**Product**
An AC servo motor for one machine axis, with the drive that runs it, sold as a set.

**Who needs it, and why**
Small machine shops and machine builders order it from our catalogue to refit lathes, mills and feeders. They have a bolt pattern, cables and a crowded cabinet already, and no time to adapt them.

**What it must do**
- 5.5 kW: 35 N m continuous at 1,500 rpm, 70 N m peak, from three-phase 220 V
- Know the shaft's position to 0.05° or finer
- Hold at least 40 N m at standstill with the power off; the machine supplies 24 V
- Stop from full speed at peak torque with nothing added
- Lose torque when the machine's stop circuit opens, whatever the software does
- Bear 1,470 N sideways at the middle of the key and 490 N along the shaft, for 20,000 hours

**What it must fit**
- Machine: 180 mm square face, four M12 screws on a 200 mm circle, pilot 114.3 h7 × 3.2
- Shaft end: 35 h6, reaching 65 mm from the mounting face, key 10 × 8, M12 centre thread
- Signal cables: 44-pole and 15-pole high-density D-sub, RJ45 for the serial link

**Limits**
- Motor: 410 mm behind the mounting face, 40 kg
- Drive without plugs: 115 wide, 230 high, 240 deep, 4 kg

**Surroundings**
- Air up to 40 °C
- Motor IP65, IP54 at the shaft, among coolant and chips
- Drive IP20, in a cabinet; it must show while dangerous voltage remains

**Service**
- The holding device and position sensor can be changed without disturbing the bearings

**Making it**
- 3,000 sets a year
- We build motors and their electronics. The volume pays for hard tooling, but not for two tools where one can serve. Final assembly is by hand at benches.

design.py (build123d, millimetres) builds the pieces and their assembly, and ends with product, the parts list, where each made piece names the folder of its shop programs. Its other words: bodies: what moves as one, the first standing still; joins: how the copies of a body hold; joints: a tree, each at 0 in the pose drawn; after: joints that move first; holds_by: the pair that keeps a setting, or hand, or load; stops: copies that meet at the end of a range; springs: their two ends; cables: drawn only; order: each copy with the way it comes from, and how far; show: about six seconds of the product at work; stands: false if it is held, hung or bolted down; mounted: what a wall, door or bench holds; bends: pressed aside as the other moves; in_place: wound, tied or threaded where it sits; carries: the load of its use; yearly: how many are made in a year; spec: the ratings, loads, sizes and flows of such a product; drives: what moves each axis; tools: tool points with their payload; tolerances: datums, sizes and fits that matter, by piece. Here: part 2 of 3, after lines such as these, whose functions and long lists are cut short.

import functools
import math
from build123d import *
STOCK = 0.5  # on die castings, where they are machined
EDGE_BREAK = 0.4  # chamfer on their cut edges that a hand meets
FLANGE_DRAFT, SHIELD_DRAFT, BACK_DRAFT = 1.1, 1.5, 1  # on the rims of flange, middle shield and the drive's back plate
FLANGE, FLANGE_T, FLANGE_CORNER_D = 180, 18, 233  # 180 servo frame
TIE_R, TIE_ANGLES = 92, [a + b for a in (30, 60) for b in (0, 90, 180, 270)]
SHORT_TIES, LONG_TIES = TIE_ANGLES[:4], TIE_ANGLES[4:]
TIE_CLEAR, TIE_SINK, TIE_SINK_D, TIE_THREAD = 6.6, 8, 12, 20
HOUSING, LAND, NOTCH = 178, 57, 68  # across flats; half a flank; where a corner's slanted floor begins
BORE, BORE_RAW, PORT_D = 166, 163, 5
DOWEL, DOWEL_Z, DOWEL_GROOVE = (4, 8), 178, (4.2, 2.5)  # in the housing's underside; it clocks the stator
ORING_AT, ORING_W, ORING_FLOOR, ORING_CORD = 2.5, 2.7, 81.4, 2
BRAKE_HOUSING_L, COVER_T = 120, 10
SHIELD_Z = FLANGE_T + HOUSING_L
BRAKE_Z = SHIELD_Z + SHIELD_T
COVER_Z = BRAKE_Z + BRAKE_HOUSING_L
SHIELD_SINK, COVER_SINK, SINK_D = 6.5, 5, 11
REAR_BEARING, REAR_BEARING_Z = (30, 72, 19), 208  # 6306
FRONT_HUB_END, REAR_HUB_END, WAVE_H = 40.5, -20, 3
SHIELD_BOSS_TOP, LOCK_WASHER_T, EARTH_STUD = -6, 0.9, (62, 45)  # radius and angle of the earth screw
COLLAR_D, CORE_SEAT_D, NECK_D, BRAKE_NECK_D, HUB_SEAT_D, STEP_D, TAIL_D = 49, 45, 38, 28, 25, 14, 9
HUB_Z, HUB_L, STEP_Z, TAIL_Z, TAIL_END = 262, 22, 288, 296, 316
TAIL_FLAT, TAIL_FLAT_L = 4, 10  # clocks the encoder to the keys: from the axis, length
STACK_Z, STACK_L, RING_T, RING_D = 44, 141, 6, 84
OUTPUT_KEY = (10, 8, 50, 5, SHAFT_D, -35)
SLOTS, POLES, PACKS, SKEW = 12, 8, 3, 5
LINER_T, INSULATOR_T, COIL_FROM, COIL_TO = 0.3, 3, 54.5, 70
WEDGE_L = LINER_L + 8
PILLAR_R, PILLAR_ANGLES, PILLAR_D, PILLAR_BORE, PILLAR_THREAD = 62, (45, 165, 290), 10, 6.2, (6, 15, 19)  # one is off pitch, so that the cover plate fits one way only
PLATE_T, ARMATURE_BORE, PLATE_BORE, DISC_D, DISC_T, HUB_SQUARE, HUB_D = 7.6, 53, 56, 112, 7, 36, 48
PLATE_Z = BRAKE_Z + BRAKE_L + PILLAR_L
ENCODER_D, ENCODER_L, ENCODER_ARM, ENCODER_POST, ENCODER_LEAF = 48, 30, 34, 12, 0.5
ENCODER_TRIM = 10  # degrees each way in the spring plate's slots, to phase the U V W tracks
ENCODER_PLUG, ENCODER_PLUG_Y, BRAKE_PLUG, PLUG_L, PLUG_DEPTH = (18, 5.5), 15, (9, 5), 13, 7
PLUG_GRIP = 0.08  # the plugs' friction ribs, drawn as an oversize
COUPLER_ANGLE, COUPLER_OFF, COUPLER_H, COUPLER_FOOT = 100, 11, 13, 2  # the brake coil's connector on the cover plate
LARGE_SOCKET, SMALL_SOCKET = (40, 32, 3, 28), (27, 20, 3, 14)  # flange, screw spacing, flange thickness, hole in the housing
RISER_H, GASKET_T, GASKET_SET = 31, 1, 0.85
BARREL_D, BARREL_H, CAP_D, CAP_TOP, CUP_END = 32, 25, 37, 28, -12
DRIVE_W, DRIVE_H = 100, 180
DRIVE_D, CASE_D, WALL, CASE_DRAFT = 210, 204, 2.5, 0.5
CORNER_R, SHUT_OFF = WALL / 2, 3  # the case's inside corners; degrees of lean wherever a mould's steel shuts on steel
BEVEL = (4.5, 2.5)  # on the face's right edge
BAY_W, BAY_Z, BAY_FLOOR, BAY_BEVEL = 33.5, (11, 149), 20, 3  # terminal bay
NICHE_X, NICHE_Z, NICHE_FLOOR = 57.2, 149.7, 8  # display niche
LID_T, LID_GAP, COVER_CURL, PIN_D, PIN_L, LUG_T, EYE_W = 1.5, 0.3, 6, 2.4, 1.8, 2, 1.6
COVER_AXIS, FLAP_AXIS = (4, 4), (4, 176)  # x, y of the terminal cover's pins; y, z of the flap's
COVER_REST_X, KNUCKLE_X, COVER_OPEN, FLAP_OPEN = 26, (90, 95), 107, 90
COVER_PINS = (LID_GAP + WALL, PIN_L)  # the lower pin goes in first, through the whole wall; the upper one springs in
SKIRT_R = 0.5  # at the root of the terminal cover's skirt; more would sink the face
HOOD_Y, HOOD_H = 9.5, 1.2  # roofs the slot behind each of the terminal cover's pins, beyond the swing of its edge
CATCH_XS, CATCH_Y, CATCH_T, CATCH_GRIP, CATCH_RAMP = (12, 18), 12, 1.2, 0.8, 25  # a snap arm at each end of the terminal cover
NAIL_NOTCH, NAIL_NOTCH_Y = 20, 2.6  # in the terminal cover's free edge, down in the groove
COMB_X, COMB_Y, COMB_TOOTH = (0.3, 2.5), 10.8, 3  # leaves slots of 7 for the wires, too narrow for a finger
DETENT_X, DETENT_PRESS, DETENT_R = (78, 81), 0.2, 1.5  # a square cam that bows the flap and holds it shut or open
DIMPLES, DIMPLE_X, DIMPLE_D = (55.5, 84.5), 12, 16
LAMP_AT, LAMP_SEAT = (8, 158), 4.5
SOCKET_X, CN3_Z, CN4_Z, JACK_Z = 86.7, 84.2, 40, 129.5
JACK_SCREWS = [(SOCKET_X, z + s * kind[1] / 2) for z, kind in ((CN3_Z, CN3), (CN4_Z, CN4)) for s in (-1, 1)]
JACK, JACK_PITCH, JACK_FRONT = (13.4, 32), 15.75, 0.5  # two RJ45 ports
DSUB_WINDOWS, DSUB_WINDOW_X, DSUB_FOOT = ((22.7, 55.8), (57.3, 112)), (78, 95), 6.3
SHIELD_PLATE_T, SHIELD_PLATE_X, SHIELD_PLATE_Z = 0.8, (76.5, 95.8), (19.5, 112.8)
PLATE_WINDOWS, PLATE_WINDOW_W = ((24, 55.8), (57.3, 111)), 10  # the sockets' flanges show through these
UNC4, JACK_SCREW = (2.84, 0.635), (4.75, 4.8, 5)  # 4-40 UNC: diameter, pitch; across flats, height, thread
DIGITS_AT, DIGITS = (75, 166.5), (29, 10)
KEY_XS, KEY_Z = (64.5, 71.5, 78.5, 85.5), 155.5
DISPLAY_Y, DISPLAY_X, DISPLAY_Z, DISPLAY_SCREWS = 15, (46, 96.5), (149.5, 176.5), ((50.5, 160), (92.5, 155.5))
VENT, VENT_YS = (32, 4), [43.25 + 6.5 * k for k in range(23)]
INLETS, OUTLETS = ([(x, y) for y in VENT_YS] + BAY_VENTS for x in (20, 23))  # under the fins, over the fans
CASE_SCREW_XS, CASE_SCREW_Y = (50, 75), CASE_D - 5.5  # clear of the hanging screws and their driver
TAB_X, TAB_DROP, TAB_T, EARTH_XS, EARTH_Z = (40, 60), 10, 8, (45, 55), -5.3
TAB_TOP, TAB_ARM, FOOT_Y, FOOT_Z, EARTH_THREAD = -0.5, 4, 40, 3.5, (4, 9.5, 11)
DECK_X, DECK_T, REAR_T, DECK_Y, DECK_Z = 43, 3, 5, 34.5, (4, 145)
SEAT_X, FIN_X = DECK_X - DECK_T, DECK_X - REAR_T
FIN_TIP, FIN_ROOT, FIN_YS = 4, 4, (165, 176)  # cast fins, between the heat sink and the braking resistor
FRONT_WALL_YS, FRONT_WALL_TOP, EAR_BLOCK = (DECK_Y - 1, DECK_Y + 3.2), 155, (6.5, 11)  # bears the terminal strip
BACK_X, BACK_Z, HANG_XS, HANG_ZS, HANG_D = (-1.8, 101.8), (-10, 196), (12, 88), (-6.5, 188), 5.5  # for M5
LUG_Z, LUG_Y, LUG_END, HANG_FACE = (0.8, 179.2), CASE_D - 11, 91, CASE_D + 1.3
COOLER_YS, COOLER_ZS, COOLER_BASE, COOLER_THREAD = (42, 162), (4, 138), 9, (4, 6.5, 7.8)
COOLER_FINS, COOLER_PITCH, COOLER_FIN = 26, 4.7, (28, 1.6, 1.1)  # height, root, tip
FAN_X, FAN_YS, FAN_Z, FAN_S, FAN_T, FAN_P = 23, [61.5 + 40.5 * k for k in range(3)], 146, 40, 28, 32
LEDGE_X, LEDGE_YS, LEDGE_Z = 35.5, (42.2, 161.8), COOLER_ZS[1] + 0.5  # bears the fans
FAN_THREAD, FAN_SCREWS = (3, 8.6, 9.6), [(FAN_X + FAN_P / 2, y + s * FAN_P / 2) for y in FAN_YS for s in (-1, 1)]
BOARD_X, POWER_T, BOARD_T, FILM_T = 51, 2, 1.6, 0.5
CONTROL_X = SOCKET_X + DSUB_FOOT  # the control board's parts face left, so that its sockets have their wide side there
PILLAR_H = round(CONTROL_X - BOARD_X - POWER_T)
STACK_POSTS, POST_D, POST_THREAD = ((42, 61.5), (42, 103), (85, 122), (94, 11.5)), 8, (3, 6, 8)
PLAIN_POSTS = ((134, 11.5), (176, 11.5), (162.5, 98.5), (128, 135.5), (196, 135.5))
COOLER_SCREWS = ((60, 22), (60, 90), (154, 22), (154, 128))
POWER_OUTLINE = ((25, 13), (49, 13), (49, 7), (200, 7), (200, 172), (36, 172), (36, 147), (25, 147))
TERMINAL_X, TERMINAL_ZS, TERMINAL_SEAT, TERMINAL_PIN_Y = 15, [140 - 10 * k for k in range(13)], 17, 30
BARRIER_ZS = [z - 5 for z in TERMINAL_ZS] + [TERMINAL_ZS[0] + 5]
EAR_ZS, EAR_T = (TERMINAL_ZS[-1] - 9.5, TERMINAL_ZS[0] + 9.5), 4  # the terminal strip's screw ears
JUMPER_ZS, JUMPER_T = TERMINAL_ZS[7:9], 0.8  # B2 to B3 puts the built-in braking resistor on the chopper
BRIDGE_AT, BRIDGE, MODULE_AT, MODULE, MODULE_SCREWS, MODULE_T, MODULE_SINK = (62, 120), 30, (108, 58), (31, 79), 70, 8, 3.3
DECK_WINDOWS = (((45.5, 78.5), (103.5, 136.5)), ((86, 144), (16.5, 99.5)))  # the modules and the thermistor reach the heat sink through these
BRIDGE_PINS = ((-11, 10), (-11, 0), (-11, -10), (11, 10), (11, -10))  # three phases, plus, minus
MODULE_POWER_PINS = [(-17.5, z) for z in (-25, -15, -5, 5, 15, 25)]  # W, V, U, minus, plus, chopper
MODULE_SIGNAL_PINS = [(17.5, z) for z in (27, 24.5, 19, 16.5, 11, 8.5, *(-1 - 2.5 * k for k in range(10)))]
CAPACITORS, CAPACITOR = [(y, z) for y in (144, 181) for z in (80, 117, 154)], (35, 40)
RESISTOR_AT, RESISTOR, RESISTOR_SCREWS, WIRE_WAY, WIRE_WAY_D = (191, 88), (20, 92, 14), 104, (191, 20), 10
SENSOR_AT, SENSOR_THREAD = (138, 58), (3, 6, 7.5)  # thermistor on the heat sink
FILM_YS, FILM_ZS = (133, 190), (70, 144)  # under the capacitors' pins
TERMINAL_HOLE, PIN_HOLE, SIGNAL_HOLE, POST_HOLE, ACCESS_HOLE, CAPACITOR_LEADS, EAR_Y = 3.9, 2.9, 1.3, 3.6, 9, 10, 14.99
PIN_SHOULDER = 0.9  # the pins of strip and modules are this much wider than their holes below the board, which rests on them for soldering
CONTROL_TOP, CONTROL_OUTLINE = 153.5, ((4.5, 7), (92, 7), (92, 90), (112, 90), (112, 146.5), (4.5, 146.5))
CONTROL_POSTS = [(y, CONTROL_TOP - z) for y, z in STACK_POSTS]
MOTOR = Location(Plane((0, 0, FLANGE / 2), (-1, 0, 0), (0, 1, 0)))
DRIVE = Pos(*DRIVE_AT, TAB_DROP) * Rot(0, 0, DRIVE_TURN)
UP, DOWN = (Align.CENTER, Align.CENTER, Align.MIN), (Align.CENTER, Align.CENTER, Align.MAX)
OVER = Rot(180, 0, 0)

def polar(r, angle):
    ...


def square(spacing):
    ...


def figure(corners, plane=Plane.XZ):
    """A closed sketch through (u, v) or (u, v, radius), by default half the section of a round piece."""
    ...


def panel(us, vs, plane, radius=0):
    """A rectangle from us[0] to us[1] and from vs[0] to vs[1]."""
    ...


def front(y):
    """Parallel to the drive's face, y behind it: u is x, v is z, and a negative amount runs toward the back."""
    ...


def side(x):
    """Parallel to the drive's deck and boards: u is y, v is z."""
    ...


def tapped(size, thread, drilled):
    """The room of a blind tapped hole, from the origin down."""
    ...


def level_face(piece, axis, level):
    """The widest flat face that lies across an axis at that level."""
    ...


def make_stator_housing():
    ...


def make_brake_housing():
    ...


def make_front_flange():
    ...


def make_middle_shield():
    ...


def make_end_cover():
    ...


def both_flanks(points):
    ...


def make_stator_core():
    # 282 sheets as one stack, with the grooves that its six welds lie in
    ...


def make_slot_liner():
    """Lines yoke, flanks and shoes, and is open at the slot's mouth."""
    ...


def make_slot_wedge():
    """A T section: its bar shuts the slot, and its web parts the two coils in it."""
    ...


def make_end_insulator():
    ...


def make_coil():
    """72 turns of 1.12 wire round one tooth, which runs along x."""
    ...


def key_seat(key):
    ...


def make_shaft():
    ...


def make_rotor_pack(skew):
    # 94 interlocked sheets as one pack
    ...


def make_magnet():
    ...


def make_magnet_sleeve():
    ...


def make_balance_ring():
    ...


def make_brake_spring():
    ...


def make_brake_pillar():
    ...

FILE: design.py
def make_wave_spring():
    sheet, turns = 0.8, [math.radians(10 * k) for k in range(36)]
    rims = [Edge.make_spline([(r * math.cos(a), r * math.sin(a), (WAVE_H - sheet) / 2 * (1 + math.cos(3 * a))) for a in turns], periodic=True) for r in (31, REAR_BEARING[1] / 2 - 0.2)]
    with BuildPart() as washer:
        extrude(Face.make_surface_from_curves(*rims), sheet, dir=(0, 0, 1))
    return washer.part


def make_key(key):
    with BuildPart() as part:
        with BuildSketch():
            SlotOverall(key[2], key[0])
        extrude(amount=key[1])
        chamfer(part.faces().sort_by(Axis.Z)[0].edges() + part.faces().sort_by(Axis.Z)[-1].edges(), 0.5)
    return part.part


def make_oring():
    with BuildPart() as ring:
        Torus((ORING_FLOOR + BORE / 2) / 2, ORING_CORD / 2)  # squeezed by a fifth between its groove's floor and the bore
    return ring.part


def plug_outline(plug):
    """One corner is cut off, as a key."""
    x, y = plug[0] / 2, plug[1] / 2
    return figure([(-x, -y), (x, -y), (x, y - 1.5), (x - 1.5, y), (-x, y)], Plane.XY)


def make_plug(plug):
    with BuildPart() as part:
        extrude(plug_outline([size + PLUG_GRIP for size in plug]), PLUG_L)
    return part.part


def make_brake_coupler():
    """Its foot has the screw's hole at the origin."""
    with BuildPart() as coupler:
        with BuildSketch():
            with Locations((COUPLER_OFF / 2, 0)):
                SlotCenterToCenter(COUPLER_OFF, BRAKE_PLUG[1] + 3)
            Circle(1.7, mode=Mode.SUBTRACT)
        extrude(amount=COUPLER_FOOT)
        with Locations((COUPLER_OFF, 0)):
            Box(BRAKE_PLUG[0] + 3, BRAKE_PLUG[1] + 3, COUPLER_H, align=UP)
        with BuildSketch(Plane.XY.offset(COUPLER_H)):
            with Locations((COUPLER_OFF, 0)):
                add(plug_outline(BRAKE_PLUG))
        extrude(amount=-PLUG_DEPTH, mode=Mode.SUBTRACT)
    return coupler.part


def make_encoder_body():
    trims = [Edge.make_circle(ENCODER_ARM, start_angle=a - ENCODER_TRIM, end_angle=a + ENCODER_TRIM) for a in (0, 180)]
    with BuildPart() as body:
        with BuildSketch():
            Rectangle(2 * ENCODER_ARM, 9)
            Circle(ENCODER_D / 2 - 4)
            for arc in trims:
                SlotArc(arc, 9)
                SlotArc(arc, 3.4, mode=Mode.SUBTRACT)
        extrude(amount=ENCODER_LEAF)  # the spring plate
        revolve(figure([(0, 0), (16, 0), (16, 2), (ENCODER_D / 2, 2), (ENCODER_D / 2, ENCODER_L, 2), (0, ENCODER_L)]), Axis.Z)
        Cylinder(7.54, ENCODER_L, align=UP, mode=Mode.SUBTRACT)
        with BuildSketch(Plane.XY.offset(ENCODER_L)):
            with Locations((0, ENCODER_PLUG_Y)):
                add(plug_outline(ENCODER_PLUG))
        extrude(amount=-PLUG_DEPTH, mode=Mode.SUBTRACT)
    return body.part


def make_encoder_hub():
    deep = TAIL_END - TAIL_Z + 1
    with BuildPart() as hub:
        revolve(figure([(TAIL_D / 2, 0), (7.5, 0), (7.5, deep + 9), (4.5, deep + 9), (4.5, deep + 3), (2.25, deep + 3), (2.25, deep), (TAIL_D / 2, deep)]), Axis.Z)
        with Locations((TAIL_FLAT + 0.02, 0, deep)):
            Box(1, 5, TAIL_FLAT_L, align=(Align.MIN, Align.CENTER, Align.MAX))
    return hub.part


def socket_flange(socket):
    with BuildSketch() as flange:
        RectangleRounded(socket[0], socket[0], 3)
        with Locations(*square(socket[1])):
            Circle(1.7, mode=Mode.SUBTRACT)
    return flange.sketch


def make_gasket(socket):
    with BuildPart() as gasket:
        extrude(socket_flange(socket), GASKET_T)
        Cylinder(socket[3] / 2, GASKET_T, align=UP, mode=Mode.SUBTRACT)
    return gasket.part


def make_socket(socket, barrel, height, pins, pin_d, cups):
    with BuildPart() as part:
        extrude(socket_flange(socket), socket[2])
        revolve(figure([(0, cups / 2), (socket[3] / 2 - 1, cups / 2), (socket[3] / 2 - 1, 0), (barrel / 2, 0), (barrel / 2, height - 0.5), (barrel / 2 - 0.5, height), (barrel / 2 - 1.6, height), (barrel / 2 - 1.6, 7), (0, 7)]), Axis.Z)
        with Locations((barrel / 2 - 1.8, 0, 7)):
            Box(2, 2, height - 8, align=UP)  # keys the plug
        with Locations(*[(x, y, cups) for x, y in pins]):
            Cylinder(pin_d / 2, height - 2 - cups, align=UP)
    return part.part


POWER_PINS, BRAKE_PINS = square(11), [(-2.2, -1.5), (2.2, -1.5), (0, 2.5)]
ENCODER_PINS = [(0, 0)] + [polar(5, 72 * k) for k in range(5)] + [polar(10, 40 * k + 20) for k in range(9)]


def make_dust_cap():
    r, grip, skirt, reach = CAP_D / 2, BARREL_D / 2 - 0.35, 7, LARGE_SOCKET[0] / 2
    with BuildPart() as cap:
        revolve(figure([(grip, skirt), (r, skirt), (r, CAP_TOP - 2), (r + 1, CAP_TOP - 2), (r + 1, CAP_TOP), (r - 2.5, CAP_TOP), (r - 3, CAP_TOP - 0.6), (0, CAP_TOP - 0.6), (0, BARREL_H), (grip, BARREL_H)]), Axis.Z)
        with BuildSketch(Plane.XY.offset(CAP_TOP - 2)):
            with Locations((r + 2.5, 0)):
                SlotOverall(10, 8)  # pull tab
            with Locations((-r - 0.5, 0)):
                Rectangle(3, 8)
        extrude(amount=2)
        with BuildSketch(Plane.XZ):  # the strap that keeps it
            with Locations((-reach, (CAP_TOP + 0.5) / 2)):
                Ellipse(10, (CAP_TOP - 0.5) / 2)
                Ellipse(8.4, (CAP_TOP - 4.5) / 2, mode=Mode.SUBTRACT)
                Rectangle(30, 40, align=(Align.MIN, Align.CENTER), mode=Mode.SUBTRACT)
        extrude(amount=4, both=True)
    return cap.part


def make_ring_lug():
    with BuildPart() as lug:
        with BuildSketch():
            Circle(4.75)
            Rectangle(9, 4.8, align=(Align.MIN, Align.CENTER))
            Circle(2.15, mode=Mode.SUBTRACT)
        extrude(amount=1)
        with Locations(Pos(8, 0, 2.8) * Rot(0, 90, 0)):
            Cylinder(2.8, 12, align=UP)
    return lug.part


def make_cap_screw(d, length):
    head, key = {3: (5.5, 2.5), 4: (7, 3), 6: (10, 5)}[d]
    with BuildPart() as screw:
        revolve(figure([(0, -length), (d * 0.4, -length), (d / 2, d / 10 - length), (d / 2, 0), (head / 2, 0), (head / 2, d * 0.9), (head / 2 - d / 12, d), (0, d)]), Axis.Z)
        with BuildSketch(Plane.XY.offset(d)):
            RegularPolygon(key / 2, 6, major_radius=False)
        extrude(amount=-0.55 * d, mode=Mode.SUBTRACT)
    return screw.part


def make_pan_screw(d, length, point=0.1):
    head, high = {2.2: (4, 1.6), 3: (5.6, 2.4), 4: (8, 3.1)}[d]
    with BuildPart() as screw:
        revolve(figure([(0, -length), (d * max(0.5 - point, 0.1), -length), (d / 2, d * point - length), (d / 2, 0), (head / 2, 0), (head / 2, high, high * 0.55), (0, high)]), Axis.Z)
        with BuildSketch(Plane.XY.offset(high)):
            Rectangle(0.55 * head, 0.14 * head)
            Rectangle(0.14 * head, 0.55 * head)
        extrude(amount=-0.6 * high, mode=Mode.SUBTRACT)
    return screw.part


def make_washer():
    with BuildPart() as washer:
        revolve(panel((2.15, 4.5), (0, 0.8), Plane.XZ), Axis.Z)
    return washer.part


def make_lock_washer():
    with BuildPart() as washer:
        revolve(panel((2.05, 3.8), (0, LOCK_WASHER_T), Plane.XZ), Axis.Z)  # DIN 127 B, pressed flat
    return washer.part


def make_dowel():
    with BuildPart() as dowel:
        Cylinder(DOWEL[0] / 2, DOWEL[1], align=UP)
        chamfer(dowel.edges().filter_by(GeomType.CIRCLE), 0.4)
    return dowel.part


def make_standoff(length):
    with BuildPart() as standoff:
        with BuildSketch():
            RegularPolygon(5.5 / 2, 6, major_radius=False, rotation=30)
        extrude(amount=length)
        revolve(figure([(0, 0), (1.18, 0), (1.18, -0.75), (1.5, -0.75), (1.5, -5.7), (1.2, -6), (0, -6)]), Axis.Z)
        with Locations((0, 0, length)):
            Cylinder(1.5, 6, align=DOWN, mode=Mode.SUBTRACT)
    return standoff.part


# ================================================================ drive: case and covers
def recess(xs, zs, depth, radius):
    """A drafted pocket in the face, rounded at its floor."""
    with BuildPart() as pocket:
        extrude(panel(xs, zs, front(0)), -depth, taper=CASE_DRAFT)
        fillet(pocket.faces().sort_by(Axis.Y)[-1].edges(), radius)
    return pocket.part


def case_skin():
    """The outside of the case, with terminal bay, display niche and the ledges that the covers and their pins lie on."""
    with BuildPart() as skin:
        extrude(panel((0, DRIVE_W), (0, DRIVE_H), front(0), 1.5), -CASE_D, taper=-CASE_DRAFT)
        extrude(figure([(DRIVE_W - BEVEL[0], 0), (DRIVE_W + BEVEL[0], 2 * BEVEL[1]), (DRIVE_W + BEVEL[0], 0)], Plane.XY.offset(-1)), DRIVE_H + 2, mode=Mode.SUBTRACT)
        add(recess((-10, BAY_W), BAY_Z, BAY_FLOOR, CORNER_R), mode=Mode.SUBTRACT)
        extrude(figure([(BAY_W + BAY_BEVEL, 0), (BAY_W - 1, BAY_BEVEL + 1), (BAY_W - 1, 0)], Plane.XY.offset(BAY_Z[0] + 0.1)), BAY_Z[1] - BAY_Z[0] - 0.2, mode=Mode.SUBTRACT)
        add(recess((NICHE_X, DRIVE_W + 10), (NICHE_Z, DRIVE_H + 10), NICHE_FLOOR, CORNER_R), mode=Mode.SUBTRACT)
        seat, half = COVER_AXIS[1] + PIN_D / 2 + 0.1, PIN_D / 2
        for zs in ((BAY_Z[0] - 1, BAY_Z[0] + 1.8), (BAY_Z[1] - 1.8, BAY_Z[1] + 1)):
            extrude(panel((COVER_AXIS[0] - half, COVER_AXIS[0] + 5), zs, front(seat)), seat - BAY_FLOOR, taper=-CASE_DRAFT)  # bears the pin's lug, and stops the open cover
            extrude(panel((COVER_REST_X - half, COVER_REST_X + half), zs, front(LID_T)), LID_T - BAY_FLOOR, taper=-CASE_DRAFT)
        for zs in ((BAY_Z[0] - 1, BAY_Z[0] + HOOD_H), (BAY_Z[1] - HOOD_H, BAY_Z[1] + 1)):
            extrude(panel((COVER_AXIS[0] - half - HOOD_H, COVER_AXIS[0]), zs, front(HOOD_Y)), HOOD_Y - BAY_FLOOR, taper=-CASE_DRAFT)
        extrude(figure([(COVER_AXIS[0] + 0.2, seat), (COVER_AXIS[0] - half - 0.05, seat), (COVER_AXIS[0] - half - 0.05, seat + 0.45)], Plane.XY.offset(BAY_Z[0] - 1)), BAY_Z[1] - BAY_Z[0] + 2, mode=Mode.SUBTRACT)
        extrude(panel((NICHE_X - 1, NICHE_X + 1.8), (FLAP_AXIS[1] - half, FLAP_AXIS[1] + half), front(seat)), seat - NICHE_FLOOR)
        with BuildSketch(side(KNUCKLE_X[0])):
            with Locations(FLAP_AXIS):
                Circle(2.3)
                Rectangle(NICHE_FLOOR - FLAP_AXIS[0], 4.6, align=(Align.MIN, Align.CENTER))
        extrude(amount=KNUCKLE_X[1] - KNUCKLE_X[0])
        flat = FLAP_AXIS[0] - LID_T + DETENT_PRESS
        near, low, top = FLAP_AXIS[0] - flat, FLAP_AXIS[1] - flat, FLAP_AXIS[1] + flat
        extrude(figure([(NICHE_FLOOR, low - 0.2), (near, low), (near, top, DETENT_R), (NICHE_FLOOR, top)], side(DETENT_X[0])), DETENT_X[1] - DETENT_X[0])
        with BuildSketch(front(BAY_FLOOR)):
            with Locations(*[(sum(COMB_X) / 2, z) for z in BARRIER_ZS]):
                RectangleRounded(COMB_X[1] - COMB_X[0], COMB_TOOTH, 0.6)
        extrude(amount=BAY_FLOOR - COMB_Y, taper=1)
    return skin.part


@functools.cache
def case_hollow():
    """The plain, drafted room between the case's four walls."""
    with BuildPart() as hollow:
        extrude(panel((WALL, DRIVE_W - WALL), (WALL, DRIVE_H - WALL), front(WALL), CORNER_R + 0.05), WALL - CASE_D, taper=-CASE_DRAFT)
    return hollow.part


def core_finger(xs, zs, start, bare, floor):
    """The slot behind a pin or catch, through to the inside: it widens by the shut-off's lean as far as it lies bare, and by the draft from there on."""
    with BuildPart() as finger:
        extrude(panel(xs, zs, front(start)), start - bare, taper=-SHUT_OFF)
        extrude(finger.faces().sort_by(Axis.Y)[-1], floor + 2 * WALL - bare, taper=-CASE_DRAFT)
        add(case_hollow(), mode=Mode.INTERSECT)
    return finger.part


def case_room():
    """The inside of the case, with its bosses left standing, and the slots that take the covers' pins and catches."""
    inner = DRIVE_W - WALL
    with BuildPart() as room:
        add(case_hollow())
        add(recess((-10, BAY_W + WALL), (BAY_Z[0] - WALL, BAY_Z[1] + WALL), BAY_FLOOR + WALL, CORNER_R + WALL), mode=Mode.SUBTRACT)
        add(recess((NICHE_X - WALL, DRIVE_W + 10), (NICHE_Z - WALL, DRIVE_H + 10), NICHE_FLOOR + WALL, CORNER_R + WALL), mode=Mode.SUBTRACT)
        near = room.edges().filter_by(lambda edge: edge.bounding_box().max.Y < CASE_D - 1)
        on_wall = lambda p: min(p.X, p.Y, p.Z, DRIVE_W - p.X, DRIVE_H - p.Z) < WALL + 0.01
        fillet(near.filter_by(lambda edge: on_wall(edge.center())), CORNER_R)
        extrude(figure([(inner - 1.5, WALL), (inner + 1.5, WALL + 1.7), (inner + 1.5, WALL)], Plane.XY), DRIVE_H, mode=Mode.SUBTRACT)
        extrude(figure([(BAY_W + WALL + 1.5, WALL), (BAY_W + WALL - 1, 2 * WALL), (BAY_W + WALL - 1, WALL)], Plane.XY.offset(BAY_Z[0] - 1)), BAY_Z[1] - BAY_Z[0] + 2, mode=Mode.SUBTRACT)
        with Locations(*[front(DISPLAY_Y) * Pos(*at) for at in DISPLAY_SCREWS]):
            Cone(2.3, 2.5, DISPLAY_Y - WALL, align=UP, mode=Mode.SUBTRACT)
            Cone(0.9, 0.85, 5.7, align=UP)
        with Locations(front(LAMP_SEAT) * Pos(*LAMP_AT)):
            Cone(3, 3.1, LAMP_SEAT - WALL, align=UP, mode=Mode.SUBTRACT)
        start, half, through = COVER_AXIS[1] - PIN_D / 2 - 0.1, PIN_D / 2 + 0.05, WALL + CORNER_R + 1
        for xs, y, bare in (((COVER_AXIS[0] - half, COVER_AXIS[0] + half), start, HOOD_Y), ((CATCH_XS[0] - 1, CATCH_XS[1] + 3), CATCH_Y, BAY_FLOOR)):
            lean = y * math.tan(math.radians(CASE_DRAFT)) + 0.035
            for zs in ((BAY_Z[0] - through, BAY_Z[0] + lean), (BAY_Z[1] - lean, BAY_Z[1] + through)):
                add(core_finger(xs, zs, y, bare, BAY_FLOOR))
        zs = (FLAP_AXIS[1] - half, FLAP_AXIS[1] + half)
        add(core_finger((NICHE_X - through, NICHE_X + 0.06), zs, start, NICHE_FLOOR, NICHE_FLOOR))
        add(core_finger((KNUCKLE_X[0] - PIN_L - 1, KNUCKLE_X[0]), zs, FLAP_AXIS[0], NICHE_FLOOR, NICHE_FLOOR))  # under the knuckle's pin
    return room.part


def case_windows():
    """The openings in the face."""
    with BuildPart() as windows:
        for zs in DSUB_WINDOWS:
            extrude(panel(DSUB_WINDOW_X, zs, front(0), 0.4), -WALL)
        extrude(panel((CONTROL_X - JACK[0] - 0.4, CONTROL_X + 0.4), (JACK_Z - JACK[1] / 2 - 0.3, JACK_Z + JACK[1] / 2 + 0.3), front(0), 0.3), -WALL)
        extrude(panel((TERMINAL_X - 9.5, TERMINAL_X + 9.5), (TERMINAL_ZS[-1] - 6.3, TERMINAL_ZS[0] + 6.3), front(BAY_FLOOR), 0.5), -WALL)
        with BuildSketch(front(NICHE_FLOOR)):
            with Locations(DIGITS_AT):
                RectangleRounded(DIGITS[0] + 0.8, DIGITS[1] + 0.8, 0.4)
            with Locations(*[(x, KEY_Z) for x in KEY_XS]):
                Circle(2.1)
        extrude(amount=-WALL)
        with Locations(front(0) * Pos(*LAMP_AT)):
            Cylinder(1.52, LAMP_SEAT, align=DOWN)
            Cone(1.5, 2.4, 0.9, align=DOWN)
    return windows.part


def case_vents(top):
    """The slots and screw holes in the case's top or bottom."""
    with BuildPart() as vents:
        with BuildSketch(Plane.XY.offset(DRIVE_H - WALL if top else -WALL)):
            with Locations(*(OUTLETS if top else INLETS)):
                SlotOverall(*VENT)
            with Locations(*[(x, CASE_SCREW_Y) for x in CASE_SCREW_XS]):
                Circle(1.7)
            if not top:
                with Locations((sum(TAB_X) / 2, FOOT_Y)):
                    SlotCenterToCenter(EARTH_XS[1] - EARTH_XS[0], 9.5)
        extrude(amount=2 * WALL)
    return vents.part


def make_case():
    with BuildPart() as case:
        add(case_skin())
        add(case_room(), mode=Mode.SUBTRACT)
        add(case_windows(), mode=Mode.SUBTRACT)
        for top in (True, False):
            add(case_vents(top), mode=Mode.SUBTRACT)
        with Locations(side(KNUCKLE_X[0]) * Pos(*FLAP_AXIS)):
            Cylinder(PIN_D / 2, 2 * PIN_L)
    return case.part


def lug_web(free, depth):
    """From a pin's middle toward its cover: a gusset on the side of the free edge, and the shut-off's lean on the other."""
    r = PIN_D / 2
    return figure([(-free * r, 0), (free * r, 0), (free * (r + depth), -depth), (-free * (r + depth * math.tan(math.radians(SHUT_OFF))), -depth)], Plane.XY)


def lid_lug(free, pin=PIN_L):
    """A lug behind a cover's edge, which lies on z = 0, with its pin along z and a gusset toward the cover's free edge."""
    r = PIN_D / 2
    with BuildPart() as lug:
        with BuildSketch():
            Circle(r)
            add(lug_web(free, COVER_AXIS[1] - 1))
        extrude(amount=-LUG_T)
        revolve(figure([(0, 0), (r, 0), (r, pin - 0.5), (r - 0.5, pin), (0, pin)]), Axis.Z)
    return lug.part


COVER_ZS, FLAP_X = (BAY_Z[0] + LID_GAP, BAY_Z[1] - LID_GAP), NICHE_X + LID_GAP
CATCH_CREST = CATCH_Y + CATCH_GRIP + 0.1
COVER_LUGS = [(Plane((*COVER_AXIS, z), (way, 0, 0), (0, 0, way)), way) for z, way in zip(COVER_ZS, (-1, 1))]
FLAP_LUG = (Plane((FLAP_X, *FLAP_AXIS), (0, 0, 1), (-1, 0, 0)), -1)


def arm_outline(tip, z):
    """A snap arm seen from the cover's end: it widens from its crest to its root by the shut-off's lean."""
    lean = lambda y: (CATCH_CREST - y) * math.tan(math.radians(SHUT_OFF))
    return figure([(CATCH_XS[0] - lean(0), 0), (CATCH_XS[1] + lean(0), 0), (CATCH_XS[1] + lean(tip), tip), (CATCH_XS[0] - lean(tip), tip)], Plane.XY.offset(z))


def snap_arm(z, way):
    """Stands on the cover's end at z; its bead has a 45 degree ramp to let go, and flatter ones at its tip and toward the hinge to lead in."""
    wall, tip, wide = LID_GAP - 0.1, CATCH_CREST + 2.2, CATCH_XS[1] - CATCH_XS[0]
    section = [(LID_T, 0), (CATCH_Y, 0.1), (CATCH_CREST, wall + CATCH_GRIP), (CATCH_CREST + 0.4, wall + CATCH_GRIP - 0.05), (tip, -0.2), (tip, 0.3 - CATCH_T), (LID_T, -CATCH_T)]
    ramp = [(-1, 0.1), (0, 0.1), (wide, 0.1 + wide * math.tan(math.radians(CATCH_RAMP))), (-1, wide)]
    with BuildPart() as arm:
        extrude(figure([(y, z + way * out) for y, out in section], side(sum(CATCH_XS) / 2)), wide, both=True)
        extrude(arm_outline(tip, z), 2 * CATCH_T, both=True, mode=Mode.INTERSECT)
        extrude(figure([(CATCH_XS[0] + x, z + way * out) for x, out in ramp], front(CATCH_Y - 1)), CATCH_Y - 1 - tip, mode=Mode.SUBTRACT)
    return arm.part


def nail_notch(right):
    middle = sum(COVER_ZS) / 2
    with BuildPart() as notch:
        extrude(panel((BAY_W - COVER_CURL, right), (middle - NAIL_NOTCH / 2, middle + NAIL_NOTCH / 2), front(NAIL_NOTCH_Y)), -COVER_CURL, taper=-20)
    return notch.part


def make_terminal_cover():
    right, curl, skirt = BAY_W - 0.5, COVER_CURL, 9
    with BuildPart() as cover:
        extrude(figure([(0, 0), (right, 0, curl - 0.2), (right + 0.06, curl), (right + 0.06 - LID_T, curl), (right - LID_T, LID_T, curl - 0.2 - LID_T), (0, LID_T)], Plane.XY.offset(COVER_ZS[0])), COVER_ZS[1] - COVER_ZS[0])
        extrude(panel((0, LID_T), (COVER_ZS[0] + 2.2, COVER_ZS[1] - 2.2), front(LID_T)), LID_T - skirt, taper=1)
        fillet(cover.edges().filter_by(Axis.Z).sort_by_distance((LID_T, LID_T, sum(COVER_ZS) / 2))[0], SKIRT_R)
        for (place, way), pin in zip(COVER_LUGS, COVER_PINS):
            with Locations(place):
                add(lid_lug(way, pin))
            add(snap_arm(place.origin.Z, way))
        add(nail_notch(BAY_W), mode=Mode.SUBTRACT)
        with Locations(*[front(0) * Pos(DIMPLE_X, z) for z in DIMPLES]):
            Cone(DIMPLE_D / 2 - 0.5, DIMPLE_D / 2, 0.25, align=DOWN, mode=Mode.SUBTRACT)
    return cover.part


def make_display_flap():
    low, rim, bevel = NICHE_Z + LID_GAP, FLAP_AXIS[0], DRIVE_W - BEVEL[0]
    with BuildPart() as flap:
        extrude(figure([(FLAP_X, 0), (bevel, 0), (DRIVE_W, BEVEL[1]), (DRIVE_W, rim), (DRIVE_W - LID_T, rim), (DRIVE_W - LID_T, BEVEL[1] + 0.85), (bevel - 0.4, LID_T), (FLAP_X, LID_T)], Plane.XY.offset(low)), DRIVE_H - low)
        extrude(panel((DRIVE_W - LID_T, DRIVE_W), (low, FLAP_AXIS[1]), front(rim)), rim - NICHE_FLOOR, taper=1.5)  # shut, it hangs with this on the niche's floor
        fillet(flap.edges().sort_by_distance((DRIVE_W - LID_T / 2, NICHE_FLOOR, low))[0], CORNER_R)  # clears the niche's round corner
        with Locations(FLAP_LUG[0]):
            add(lid_lug(FLAP_LUG[1]))
        eye, half = KNUCKLE_X[0] - LID_GAP, PIN_D / 2 + 1.3  # springs over the knuckle's pin
        extrude(panel((eye - EYE_W, eye), (FLAP_AXIS[1] - half, FLAP_AXIS[1] + half), front(LID_T)), LID_T - FLAP_AXIS[0] - half, taper=1.5)
        chamfer(flap.edges().filter_by(Axis.X).filter_by_position(Axis.X, eye - EYE_W, eye).filter_by_position(Axis.Y, FLAP_AXIS[0] + 1, NICHE_FLOOR), 1.1)
        with Locations(side(eye - EYE_W) * Pos(*FLAP_AXIS)):
            Cylinder(PIN_D / 2 + 0.1, DRIVE_W, align=UP, mode=Mode.SUBTRACT)
        with BuildSketch(front(0)):
            with Locations(DIGITS_AT):
                RectangleRounded(DIGITS[0] - 1, DIGITS[1] + 1, 0.5)  # the polished window
        extrude(amount=-0.2, mode=Mode.SUBTRACT)
    return flap.part


def socket_plate_outline():
    with BuildSketch() as outline:
        add(panel(SHIELD_PLATE_X, SHIELD_PLATE_Z, Plane.XY, 1))
        for zs in PLATE_WINDOWS:
            add(panel((SOCKET_X - PLATE_WINDOW_W / 2, SOCKET_X + PLATE_WINDOW_W / 2), zs, Plane.XY, 0.5), mode=Mode.SUBTRACT)
    return outline.sketch


def make_socket_plate():
    with BuildPart() as plate:
        extrude(socket_plate_outline(), SHIELD_PLATE_T)
    return plate.part


# ================================================================ drive: base
MODULE_HOLES = [BRIDGE_AT] + [(MODULE_AT[0], MODULE_AT[1] + s * MODULE_SCREWS / 2) for s in (-1, 1)]
RESISTOR_HOLES = [(RESISTOR_AT[0], RESISTOR_AT[1] + s * RESISTOR_SCREWS / 2) for s in (-1, 1)]
BACK_FALL = [(x, abs(x - DECK_X) * math.tan(math.radians(BACK_DRAFT))) for x in (BACK_X[0], DECK_X, BACK_X[1])]  # the back plate's ends fall away from the parting


def base_casting():
    parting, back, across = side(DECK_X), (CASE_D, DRIVE_D + 1.5), FIN_TIP - DECK_X
    with BuildPart() as casting:
        extrude(panel(back, BACK_Z, parting), BACK_X[1] - DECK_X, taper=BACK_DRAFT)
        extrude(panel(back, BACK_Z, parting), BACK_X[0] - DECK_X, taper=BACK_DRAFT)
        extrude(panel((DECK_Y + 1, CASE_D + 2), DECK_Z, parting), -DECK_T, taper=2)
        extrude(panel((FIN_YS[0], CASE_D + 2), DECK_Z, parting), -REAR_T, taper=2)
        for y in FIN_YS:
            extrude(panel((y - FIN_ROOT / 2, y + FIN_ROOT / 2), (DECK_Z[0] - 0.4, FAN_Z - 0.4), parting), across, taper=1.5)
        extrude(panel(FRONT_WALL_YS, (DECK_Z[0] - 0.4, FRONT_WALL_TOP), parting), across, taper=1)
        for low in (DECK_Z[0] - 0.4, FRONT_WALL_TOP - EAR_BLOCK[1]):
            extrude(panel((FRONT_WALL_YS[0], DECK_Y + EAR_BLOCK[0]), (low, low + EAR_BLOCK[1]), parting), across, taper=1)
        extrude(panel(LEDGE_YS, (LEDGE_Z, FAN_Z + 0.8), parting), LEDGE_X - DECK_X, taper=2)
        with Locations(*[parting * Pos(*at) for at in STACK_POSTS + PLAIN_POSTS]):
            Cone(POST_D / 2, POST_D / 2 - 0.5, BOARD_X + STOCK - DECK_X, align=UP)
        for reach in (TAB_X[1] + 1 - DECK_X, -DECK_T):
            extrude(panel((FOOT_Y - 5.4, FOOT_Y + 5.4), (FOOT_Z - 0.9, FOOT_Z + 8.5), parting, 1.5), reach, taper=1.2)
        for zs in ((LUG_Z[0] - 1.3, LUG_Z[0] + 5.8), (LUG_Z[1] - 5.8, LUG_Z[1] + 1.3)):
            extrude(panel((LUG_Y, CASE_D + 2), zs, parting), LUG_END - DECK_X, taper=1)
        for ys, zs in DECK_WINDOWS:
            extrude(panel(ys, zs, parting, 3), -DECK_T, taper=-5, mode=Mode.SUBTRACT)
        with Locations(parting * Pos(*WIRE_WAY)):
            Cone(WIRE_WAY_D / 2 + 0.4, WIRE_WAY_D / 2, REAR_T, align=DOWN, mode=Mode.SUBTRACT)
        with Locations(*[parting * Pos(*at) for at in COOLER_SCREWS]):
            Cone(2.6, 2.3, DECK_T, align=DOWN, mode=Mode.SUBTRACT)
    return casting.part


def back_outline(y, inset=0):
    """The back plate's rim as cast, or so much inside it."""
    rim = [(x + s * inset, fall + inset) for (x, fall), s in zip(BACK_FALL, (1, 0, -1))]
    return figure([(x, BACK_Z[0] + fall) for x, fall in rim] + [(x, BACK_Z[1] - fall) for x, fall in rim[::-1]], front(y))


def back_chamfer(y, way, zs):
    """The room that the chamfer takes from the back plate's rim between two heights, from a face at y that way into the plate."""
    with BuildPart() as chips:
        extrude(panel((BACK_X[0] - 2, BACK_X[1] + 2), zs, front(y)), -way * 2 * EDGE_BREAK)
        loft([back_outline(y - way * EDGE_BREAK, 2 * EDGE_BREAK), back_outline(y + way * 3 * EDGE_BREAK, -2 * EDGE_BREAK)], ruled=True, mode=Mode.SUBTRACT)
    return chips.part


def hanging_holes():
    """Two holes above and two open slots below, on the back."""
    with BuildSketch(front(DRIVE_D)) as holes:
        with Locations(*[(x, HANG_ZS[1]) for x in HANG_XS]):
            Circle(HANG_D / 2)
        with Locations(*[(x, HANG_ZS[0] - 5) for x in HANG_XS]):
            SlotCenterToCenter(10, HANG_D, rotation=90)
    return holes.sketch

def make_finned_base():
    with BuildPart() as base:
        add(base_casting())
        for y, way in ((DRIVE_D, -1), (DECK_Y, 1)):
            extrude(panel((-10, 110), (-20, 210), front(y)), way * 3, mode=Mode.SUBTRACT)
        with Locations(*[front(DECK_Y) * Pos(TERMINAL_X, z) for z in EAR_ZS]):
            Cylinder(1.5, EAR_BLOCK[0], align=DOWN, mode=Mode.SUBTRACT)  # M3
        with Locations(*[side(BOARD_X) * Pos(*at) for at in STACK_POSTS + PLAIN_POSTS]):
            Cylinder(POST_D / 2, 1, align=UP, mode=Mode.SUBTRACT)
            add(tapped(*POST_THREAD), mode=Mode.SUBTRACT)
        with Locations(*[side(DECK_X) * Pos(*at) for at in RESISTOR_HOLES]):
            Cylinder(2, REAR_T, align=DOWN, mode=Mode.SUBTRACT)  # M4
        extrude(panel((LEDGE_X - 1, DECK_X + 1), (LEDGE_YS[0] - 0.5, LEDGE_YS[1] + 0.5), Plane.XY.offset(FAN_Z)), 3, mode=Mode.SUBTRACT)
        with Locations(*[(x, y, FAN_Z) for x, y in FAN_SCREWS]):
            add(tapped(*FAN_THREAD), mode=Mode.SUBTRACT)
        extrude(panel((SEAT_X - 1, TAB_X[1] + 2), (FOOT_Y - 7, FOOT_Y + 7), Plane.XY.offset(FOOT_Z)), -3, mode=Mode.SUBTRACT)
        with Locations(*[(x, FOOT_Y, FOOT_Z) for x in EARTH_XS]):
            Cylinder(2, 9, align=UP, mode=Mode.SUBTRACT)  # M4
        for z, way in zip(LUG_Z, (-1, 1)):
            extrude(panel((BACK_X[0] - 1, BACK_X[1] + 1), (LUG_Y - 1, HANG_FACE), Plane.XY.offset(z)), way * 22, mode=Mode.SUBTRACT)
            with Locations(*[(x, CASE_SCREW_Y, z - way * 4) for x in CASE_SCREW_XS]):
                Cylinder(1.5, 8, mode=Mode.SUBTRACT)  # M3
        extrude(hanging_holes(), DRIVE_D - CASE_D + 1, mode=Mode.SUBTRACT)
        chamfer(level_face(base, Axis.Y, DRIVE_D).edges().filter_by(lambda edge: min(abs(edge.center().X - x) for x in HANG_XS) < HANG_D / 2 + 0.01), EDGE_BREAK)
        low, high = BACK_Z[0] - 2, BACK_Z[1] + 2
        for y, way, zs in ((DRIVE_D, -1, (low, high)), (HANG_FACE, 1, (low, LUG_Z[0])), (HANG_FACE, 1, (LUG_Z[1], high))):
            add(back_chamfer(y, way, zs), mode=Mode.SUBTRACT)
    return base.part


def cooler_section(stock=0):
    """The extruded profile, with so much stock on the modules' seat."""
    (high, root, tip), foot = COOLER_FIN, SEAT_X - COOLER_BASE
    with BuildSketch() as section:
        add(panel((foot, SEAT_X + stock), COOLER_YS, Plane.XY))
        with Locations((foot, sum(COOLER_YS) / 2)):
            with GridLocations(0, COOLER_PITCH, 1, COOLER_FINS):
                add(figure(both_flanks([(-high, -tip / 2), (0, -root / 2)]), Plane.XY))
        fillet(section.vertices().filter_by(lambda v: v.X > foot + 1 or COOLER_YS[0] + 1 < v.Y < COOLER_YS[1] - 1 or v.X < foot - 1), 0.4)
    return section.sketch


def make_heat_sink():
    with BuildPart() as sink:
        with BuildSketch(Plane.XY.offset(COOLER_ZS[0])):
            add(cooler_section(STOCK))
        extrude(amount=COOLER_ZS[1] - COOLER_ZS[0])
        extrude(panel((0, DRIVE_D), (0, DRIVE_H), side(SEAT_X)), 1, mode=Mode.SUBTRACT)
        with Locations(*[side(SEAT_X) * Pos(*at) for at in (*MODULE_HOLES, *COOLER_SCREWS)]):
            add(tapped(*COOLER_THREAD), mode=Mode.SUBTRACT)
        with Locations(side(SEAT_X) * Pos(*SENSOR_AT)):
            add(tapped(*SENSOR_THREAD), mode=Mode.SUBTRACT)
    return sink.part


def tab_casting():
    top = Plane.XY.offset(TAB_TOP)
    with BuildPart() as casting:
        extrude(panel(TAB_X, (-0.6, TAB_T), top), -TAB_DROP - TAB_TOP, taper=1.5)
        extrude(panel(TAB_X, (0, FOOT_Y + 6), top, 1), -TAB_ARM, taper=1.5)
        extrude(panel((sum(TAB_X) / 2 - 1.5, sum(TAB_X) / 2 + 1.5), (1, FOOT_Y - 6), top), -7, taper=2)
        with Locations(*[(x, FOOT_Y, TAB_TOP) for x in EARTH_XS]):
            Cone(4.3, 4.1, FOOT_Z - TAB_TOP, align=UP)
            Cone(2.3, 2.55, FOOT_Z - TAB_TOP, align=UP, mode=Mode.SUBTRACT)
            Cone(2.5, 2.3, TAB_ARM, align=DOWN, mode=Mode.SUBTRACT)
    return casting.part


def make_earth_tab():
    with BuildPart() as tab:
        add(tab_casting())
        extrude(panel((0, DRIVE_W), (-20, 10), front(0)), 2, mode=Mode.SUBTRACT)
        with Locations(*[front(0) * Pos(x, EARTH_Z) for x in EARTH_XS]):
            add(tapped(*EARTH_THREAD), mode=Mode.SUBTRACT)
    return tab.part


def insulating_outline():
    with BuildSketch() as outline:
        add(panel(FILM_YS, FILM_ZS, Plane.XY, 3))
        with Locations(PLAIN_POSTS[2], COOLER_SCREWS[3]):
            Circle(POST_D / 2 + 0.5, mode=Mode.SUBTRACT)
    return outline.sketch


def make_insulating_sheet():
    with BuildPart() as sheet:
        extrude(insulating_outline(), FILM_T)
    return sheet.part


# ================================================================ drive: boards, each with its underside on z = 0
def make_power_board():
    with BuildPart() as board:
        extrude(figure([(*p, 1) for p in POWER_OUTLINE], Plane.XY), POWER_T)
        with Locations(*STACK_POSTS, *PLAIN_POSTS):
            Hole(POST_HOLE / 2)
        with Locations(*MODULE_HOLES):
            Hole(ACCESS_HOLE / 2)  # the modules' screws go in through these
        with Locations(WIRE_WAY):
            Hole(WIRE_WAY_D / 2)
        with Locations(*[(TERMINAL_PIN_Y, z) for z in TERMINAL_ZS]):
            Hole(TERMINAL_HOLE / 2)
        for middle, pins, d in ((BRIDGE_AT, BRIDGE_PINS, PIN_HOLE), (MODULE_AT, MODULE_POWER_PINS, PIN_HOLE), (MODULE_AT, MODULE_SIGNAL_PINS, SIGNAL_HOLE)):
            with Locations(middle), Locations(*pins):
                Hole(d / 2)
        with Locations(*[(y + s * CAPACITOR_LEADS / 2, z) for y, z in CAPACITORS for s in (-1, 1)]):
            Hole(1)
    return board.part


def make_control_board():
    with BuildPart() as board:
        extrude(figure([(*p, 1) for p in CONTROL_OUTLINE], Plane.XY), BOARD_T)
        with Locations(*CONTROL_POSTS, *[(EAR_Y, CONTROL_TOP - z) for _, z in JACK_SCREWS]):
            Hole(1.6)
    return board.part


def make_display_board():
    with BuildPart() as board:
        extrude(panel(DISPLAY_X, DISPLAY_Z, Plane.XY, 1), BOARD_T)
        with Locations(*DISPLAY_SCREWS):
            Hole(1.2)
    return board.part


# ================================================================ drive: bought parts
def make_terminal_strip():
    """Barrier strip with its screw ears, contact plates and right-angle pins."""
    xs, floor = (TERMINAL_X - 9, TERMINAL_X + 9), TERMINAL_SEAT + 1
    with BuildPart() as strip:
        extrude(panel(xs, (TERMINAL_ZS[-1] - 5.6, TERMINAL_ZS[0] + 5.6), front(floor)), floor - DECK_Y)
        with BuildSketch(front(DECK_Y)):
            with Locations((TERMINAL_X, sum(EAR_ZS) / 2)):
                SlotCenterToCenter(EAR_ZS[1] - EAR_ZS[0], 8, rotation=90)
            with Locations(*[(TERMINAL_X, z) for z in EAR_ZS]):
                Circle(POST_HOLE / 2, mode=Mode.SUBTRACT)
        extrude(amount=EAR_T)
        with BuildSketch(front(floor)):
            with Locations(*[(TERMINAL_X, z) for z in BARRIER_ZS]):
                Rectangle(18, 1.2)
        extrude(amount=7)
        with Locations(*[front(TERMINAL_SEAT) * Pos(TERMINAL_X, z) for z in TERMINAL_ZS]):
            Box(8.4, 8.2, 1, align=DOWN)
            Cylinder(2, 10, align=DOWN, mode=Mode.SUBTRACT)  # M4
        with BuildSketch(side(xs[1])):
            with Locations(*[(TERMINAL_PIN_Y, z) for z in TERMINAL_ZS]):
                Rectangle(1.6, 3)
        extrude(amount=BOARD_X + POWER_T + 1 - xs[1])
        with Locations(*[side(BOARD_X) * Pos(TERMINAL_PIN_Y, z) for z in TERMINAL_ZS]):
            Box(1.6, TERMINAL_HOLE + PIN_SHOULDER, 2, align=DOWN)
    return strip.part


def make_jumper():
    """Two tongues, joined beyond the barrier between them."""
    with BuildPart() as jumper:
        with BuildSketch():
            with Locations(*[(4, z) for z in JUMPER_ZS]):
                RectangleRounded(16, 8, 1)
            with Locations((11.5, sum(JUMPER_ZS) / 2)):
                RectangleRounded(4, JUMPER_ZS[0] - JUMPER_ZS[1] + 8, 1)
            with Locations(*[(0, z) for z in JUMPER_ZS]):
                Circle(2.15, mode=Mode.SUBTRACT)
        extrude(amount=JUMPER_T)
    return jumper.part


def make_rectifier():
    with BuildPart() as bridge:
        with BuildSketch():
            RectangleRounded(BRIDGE, BRIDGE, 2)
        extrude(amount=MODULE_T)
        with Locations((0, 0, MODULE_T)):
            CounterBoreHole(2.4, 4.7, MODULE_SINK)
            with Locations(*BRIDGE_PINS):
                Cylinder(1.1, BOARD_X + POWER_T + 1 - SEAT_X - MODULE_T, align=UP)
                Cylinder((PIN_HOLE + PIN_SHOULDER) / 2, BOARD_X - SEAT_X - MODULE_T, align=UP)
    return bridge.part


def make_power_module():
    high = BOARD_X + POWER_T + 1 - SEAT_X
    with BuildPart() as module:
        with BuildSketch():
            RectangleRounded(*MODULE, 1.5)
        extrude(amount=MODULE_T)
        with Locations(*[(0, s * MODULE_SCREWS / 2, MODULE_T) for s in (-1, 1)]):
            CounterBoreHole(2.4, 4.7, MODULE_SINK)
        for pins, wide in ((MODULE_POWER_PINS, 2.1), (MODULE_SIGNAL_PINS, 0.6)):
            with BuildSketch(Plane.XY.offset(4)):
                with Locations(*[(x - math.copysign(1.2, x), y) for x, y in pins]):
                    Rectangle(3, wide)
            extrude(amount=0.6)
            with Locations(*[(x, y, 4) for x, y in pins]):
                Box(0.6, wide, high - 4, align=UP)
        with Locations(*[(x, y, 4) for x, y in MODULE_POWER_PINS]):
            Box(0.6, PIN_HOLE + PIN_SHOULDER, BOARD_X - SEAT_X - 4, align=UP)
    return module.part


def make_capacitor():
    r, high = CAPACITOR[0] / 2, CAPACITOR[1]
    with BuildPart() as can:
        revolve(figure([(0, 0), (r, 0, 1), (r, 4), (r - 0.8, 5), (r, 6), (r, high, 1.5), (r - 3, high), (r - 3, high - 0.4), (0, high - 0.4)]), Axis.Z)
    return can.part


def make_braking_resistor():
    wide, long, high = RESISTOR
    with BuildPart() as resistor:
        with BuildSketch():
            RectangleRounded(wide, RESISTOR_SCREWS + 10, 2)
            with Locations(*[(0, s * RESISTOR_SCREWS / 2) for s in (-1, 1)]):
                Circle(2.2, mode=Mode.SUBTRACT)
        extrude(amount=2)
        Box(wide, long, high, align=UP)
        with Locations(*[(x, 0, high) for x in (-6, -2, 2, 6)]):
            Box(1.6, long, 2, mode=Mode.SUBTRACT)
    return resistor.part


def make_grommet():
    r = WIRE_WAY_D / 2
    with BuildPart() as grommet:
        revolve(figure([(3, -1.5, 0.5), (r + 1.5, -1.5, 0.8), (r + 1.5, 0), (r + 0.4, 0), (r, REAR_T), (r + 0.7, REAR_T), (r - 0.3, REAR_T + 2), (3, REAR_T + 2, 0.5)]), Axis.Z)
    return grommet.part


def make_thermistor():
    with BuildPart() as lug:
        with BuildSketch():
            Circle(3.2)
            Rectangle(7, 3.4, align=(Align.MIN, Align.CENTER))
            Circle(1.6, mode=Mode.SUBTRACT)
        extrude(amount=1.2)
        with Locations(Pos(5, 0, 2) * Rot(0, 90, 0)):
            Cylinder(1.95, 9, align=UP)
    return lug.part


def make_fan_frame():
    duct, hub = FAN_S - 2, 22
    with BuildPart() as frame:
        with BuildSketch(Plane.XY, Plane.XY.offset(FAN_T - 4)):
            RectangleRounded(FAN_S, FAN_S, 3.5)
        extrude(amount=4)
        Cylinder(FAN_S / 2 - 0.1, FAN_T, align=UP)
        with Locations(*square(FAN_P)):
            Cylinder(3.3, FAN_T, align=UP)
            Cylinder(1.75, FAN_T, align=UP, mode=Mode.SUBTRACT)
        Cylinder(duct / 2, FAN_T, align=UP, mode=Mode.SUBTRACT)
        Cylinder(hub / 2, 3, align=UP)
        with PolarLocations((duct + hub) / 4, 3):
            Box((duct - hub) / 2 + 1, 2.5, 3, align=UP)
    return frame.part


def make_fan_rotor():
    low, high, hub, tip = 3.4, FAN_T - 0.5, 11, 18.4
    with BuildPart() as blade:
        for r, lean in ((hub - 2.6, 55), (tip + 2, 38)):
            (c, s), half = polar(1, lean), 9.5 / math.sin(math.radians(lean))
            with BuildSketch(Plane((r, 0, (low + high) / 2), (0, c, s), (1, 0, 0))):
                Rectangle(half * 1.3, 1)
        loft()
        Cylinder(tip, high, align=UP, mode=Mode.INTERSECT)
    with BuildPart() as rotor:
        revolve(figure([(0, low), (hub, low), (hub, high, 1.2), (0, high)]), Axis.Z)
        with PolarLocations(0, 5):
            add(blade.part)
    return rotor.part


def d_shape(length, width, radius):
    """The outline of a D-sub shell, long along y, its wide side at -x."""
    lean = width * math.tan(math.radians(10))
    return figure([(-width / 2, -length / 2, radius), (width / 2, lean - length / 2, radius), (width / 2, length / 2 - lean, radius), (-width / 2, length / 2, radius)], Plane.XY)


def make_dsub_shell(kind):
    """Flange and shell; the flange's face lies on z = 0."""
    _, spacing, length = kind
    with BuildPart() as shell:
        with BuildSketch():
            RectangleRounded(12.5, spacing + 6, 1)
            with GridLocations(0, spacing, 1, 2):
                Circle(1.55, mode=Mode.SUBTRACT)
        extrude(amount=-0.8)
        extrude(d_shape(length + 0.8, 7.9, 2.4), 6)
        extrude(d_shape(length - 0.2, 7.1, 2), 6, mode=Mode.SUBTRACT)
    return shell.part


def make_jack_screw():
    flats, high, thread = JACK_SCREW
    with BuildPart() as screw:
        with BuildSketch():
            RegularPolygon(flats / 2, 6, major_radius=False)
        extrude(amount=high)
        Cylinder(UNC4[0] / 2, thread, align=DOWN)
        with Locations((0, 0, high)):
            Cylinder(UNC4[0] / 2, high - 1, align=DOWN, mode=Mode.SUBTRACT)
    return screw.part


def make_dsub_insert(kind):
    poles, spacing, length = kind
    row = (poles + 1) // 3
    holes = [(x, 2.29 * (k - (n - 1) / 2) + shift) for x, n, shift in ((-1.98, row, -0.57), (0, row, 0.57), (1.98, poles - 2 * row, 0.57 if poles > 15 else -0.57)) for k in range(n)]
    with BuildPart() as insert:
        extrude(d_shape(length - 0.14, 7.16, 2.03), 6.1)
        with BuildSketch(Plane.XY.offset(6.1)):
            with Locations(*holes):
                Circle(0.55)
        extrude(amount=-4, mode=Mode.SUBTRACT)
    return insert.part


def make_dsub_body(kind):
    with BuildPart() as body:
        extrude(figure([(DSUB_FOOT, -0.8), (-DSUB_FOOT, -0.8), (-DSUB_FOOT, -4), (0, -15.5), (DSUB_FOOT, -15.5)], Plane.XZ), kind[1] / 2 + 3, both=True)
        with GridLocations(0, kind[1], 1, 2):
            Cylinder(UNC4[0] / 2, JACK_SCREW[2] + 1, align=DOWN, mode=Mode.SUBTRACT)
    return body.part


def jack_mouth():
    """An RJ45 opening with the latch toward +x."""
    return figure(both_flanks([(-4.6, -5.95), (2.6, -5.95), (2.6, -3.15), (4.3, -3.15), (4.3, -2.05), (5.7, -2.05)]), Plane.XY)


def make_jack_shield():
    mouth = jack_mouth()
    with BuildPart() as shield:
        Box(*JACK, 16, align=DOWN)
        with Locations((0, 0, -0.3)):
            Box(JACK[0] - 0.6, JACK[1] - 0.6, 15.7, align=DOWN, mode=Mode.SUBTRACT)
        with BuildSketch():
            with Locations((0, JACK_PITCH / 2), (0, -JACK_PITCH / 2)):
                add(mouth)
        extrude(amount=-1, mode=Mode.SUBTRACT)
    return shield.part


def make_jack_body():
    mouth = jack_mouth()
    with BuildPart() as body:
        with Locations((0, 0, -0.3)):
            Box(JACK[0] - 0.6, JACK[1] - 0.6, 15.7, align=DOWN)
        with BuildSketch():
            with Locations((0, JACK_PITCH / 2), (0, -JACK_PITCH / 2)):
                add(mouth)
        extrude(amount=-13, mode=Mode.SUBTRACT)
    return body.part


def make_digits():
    with BuildPart() as digits:
        Box(*DIGITS, 6.5, align=UP)
    return digits.part


def make_tact_switch():
    with BuildPart() as switch:
        Box(6, 6, 3.5, align=UP)
        Cylinder(1.75, 9.5, align=UP)
    return switch.part


def make_lamp():
    with BuildPart() as lamp:
        revolve(figure([(0, 0), (1.9, 0), (1.9, 1), (1.5, 1), (1.5, 5.16, 1.4), (0, 5.16)]), Axis.Z)
        Box(3, 0.5, 4, align=DOWN)
    return lamp.part


# ================================================================ assembly
def at(z, angle=0, r=0):
    """On the motor's axis, or r off it."""
    return MOTOR * Rot(0, 0, angle) * Pos(r, 0, z)


def on_top(z, height, x=0, y=0):
    """On the housing's top; z of the piece points up."""
    return MOTOR * Location(Plane((0, HOUSING / 2 + height, z), (1, 0, 0), (0, 1, 0))) * Pos(x, y)


def on_deck(x, place=(0, 0)):
    return DRIVE * side(x).location * Pos(*place)


def on_face(y, place=(0, 0)):
    return DRIVE * front(y).location * Pos(*place)


GASKET_AT = (GASKET_SET - GASKET_T) / 2
RISER_TOP = GASKET_SET + RISER_H
COUPLER_PLACE = at(PLATE_Z + PLATE_T, COUPLER_ANGLE, PILLAR_R) * Rot(0, 0, -COUPLER_ANGLE)
SOCKET_PLANE = WALL + SHIELD_PLATE_T
FAN_PLACES = [DRIVE * Pos(FAN_X, y, FAN_Z + FAN_T) * OVER for y in FAN_YS]
CASE_SEAT = (CASE_SCREW_Y + 2) * math.tan(math.radians(CASE_DRAFT))

if __name__ == "__main__":
    rotor_pack, coil, liner, wedge = make_rotor_pack(-SKEW), make_coil(), make_slot_liner(), make_slot_wedge()
    insulator, magnet, sleeve, balance_ring, oring = make_end_insulator(), make_magnet(), make_magnet_sleeve(), make_balance_ring(), make_oring()
    spring, pillar, large_gasket, dust_cap = make_brake_spring(), make_brake_pillar(), make_gasket(LARGE_SOCKET), make_dust_cap()
    m6x16, m6x25, m6x35, m6x150 = (make_cap_screw(6, length) for length in (16, 25, 35, 150))
    m3x6, m3x8, m3x10, m3x35 = (make_pan_screw(3, length) for length in (6, 8, 10, 35))
    socket_screw, m3x40, fan_frame, fan_rotor = make_cap_screw(3, 8), make_cap_screw(3, 40), make_fan_frame(), make_fan_rotor()
    m4x6, m4x8, m4x10, m4x14 = (make_pan_screw(4, length) for length in (6, 8, 10, 14))
    short_post, long_post, washer, tapping_screw = make_standoff(ENCODER_POST), make_standoff(PILLAR_H), make_washer(), make_pan_screw(2.2, 6.5, 0.8)
    capacitor, tact_switch, jack_screw = make_capacitor(), make_tact_switch(), make_jack_screw()
    assembly = Compound(children=[
        at(0) * make_front_flange(),  # Front flange-1
        at(FLANGE_T) * make_stator_housing(),  # Stator housing-1
        at(SHIELD_Z) * make_middle_shield(),  # Middle shield-1
        at(BRAKE_Z) * make_brake_housing(),  # Brake housing-1
        at(COVER_Z) * make_end_cover(),  # End cover-1
        *[at(face + way * (ORING_AT + ORING_W / 2)) * oring for face, way in ((FLANGE_T, 1), (SHIELD_Z, -1), (BRAKE_Z, 1), (COVER_Z, -1))],  # O-ring
        *[at(TIE_SINK, a, TIE_R) * OVER * m6x25 for a in TIE_ANGLES],  # Flange screw
        *[at(BRAKE_Z - SHIELD_SINK, a, TIE_R) * m6x16 for a in SHORT_TIES],  # Shield screw
        *[at(COVER_Z + COVER_T - COVER_SINK, a, TIE_R) * m6x150 for a in LONG_TIES],  # Tie screw
        at(STACK_Z) * make_stator_core(),  # Stator core-1
        at(DOWEL_Z, -90, HOUSING / 2) * Rot(0, -90, 0) * make_dowel(),  # Stator dowel-1
        *[place * insulator for place in (at(STACK_Z) * OVER, at(STACK_Z + STACK_L))],  # End insulator
        *[at(STACK_Z - INSULATOR_T, (k + 0.5) * 360 / SLOTS) * liner for k in range(SLOTS)],  # Slot liner
        *[at(STACK_Z + STACK_L / 2, k * 360 / SLOTS) * coil for k in range(SLOTS)],  # Coil
        *[at(STACK_Z + (STACK_L - WEDGE_L) / 2, (k + 0.5) * 360 / SLOTS) * wedge for k in range(SLOTS)],  # Slot wedge
        at(0) * make_shaft(),  # Shaft-1
        MOTOR * key_seat(OUTPUT_KEY).location * make_key(OUTPUT_KEY),  # Output key-1
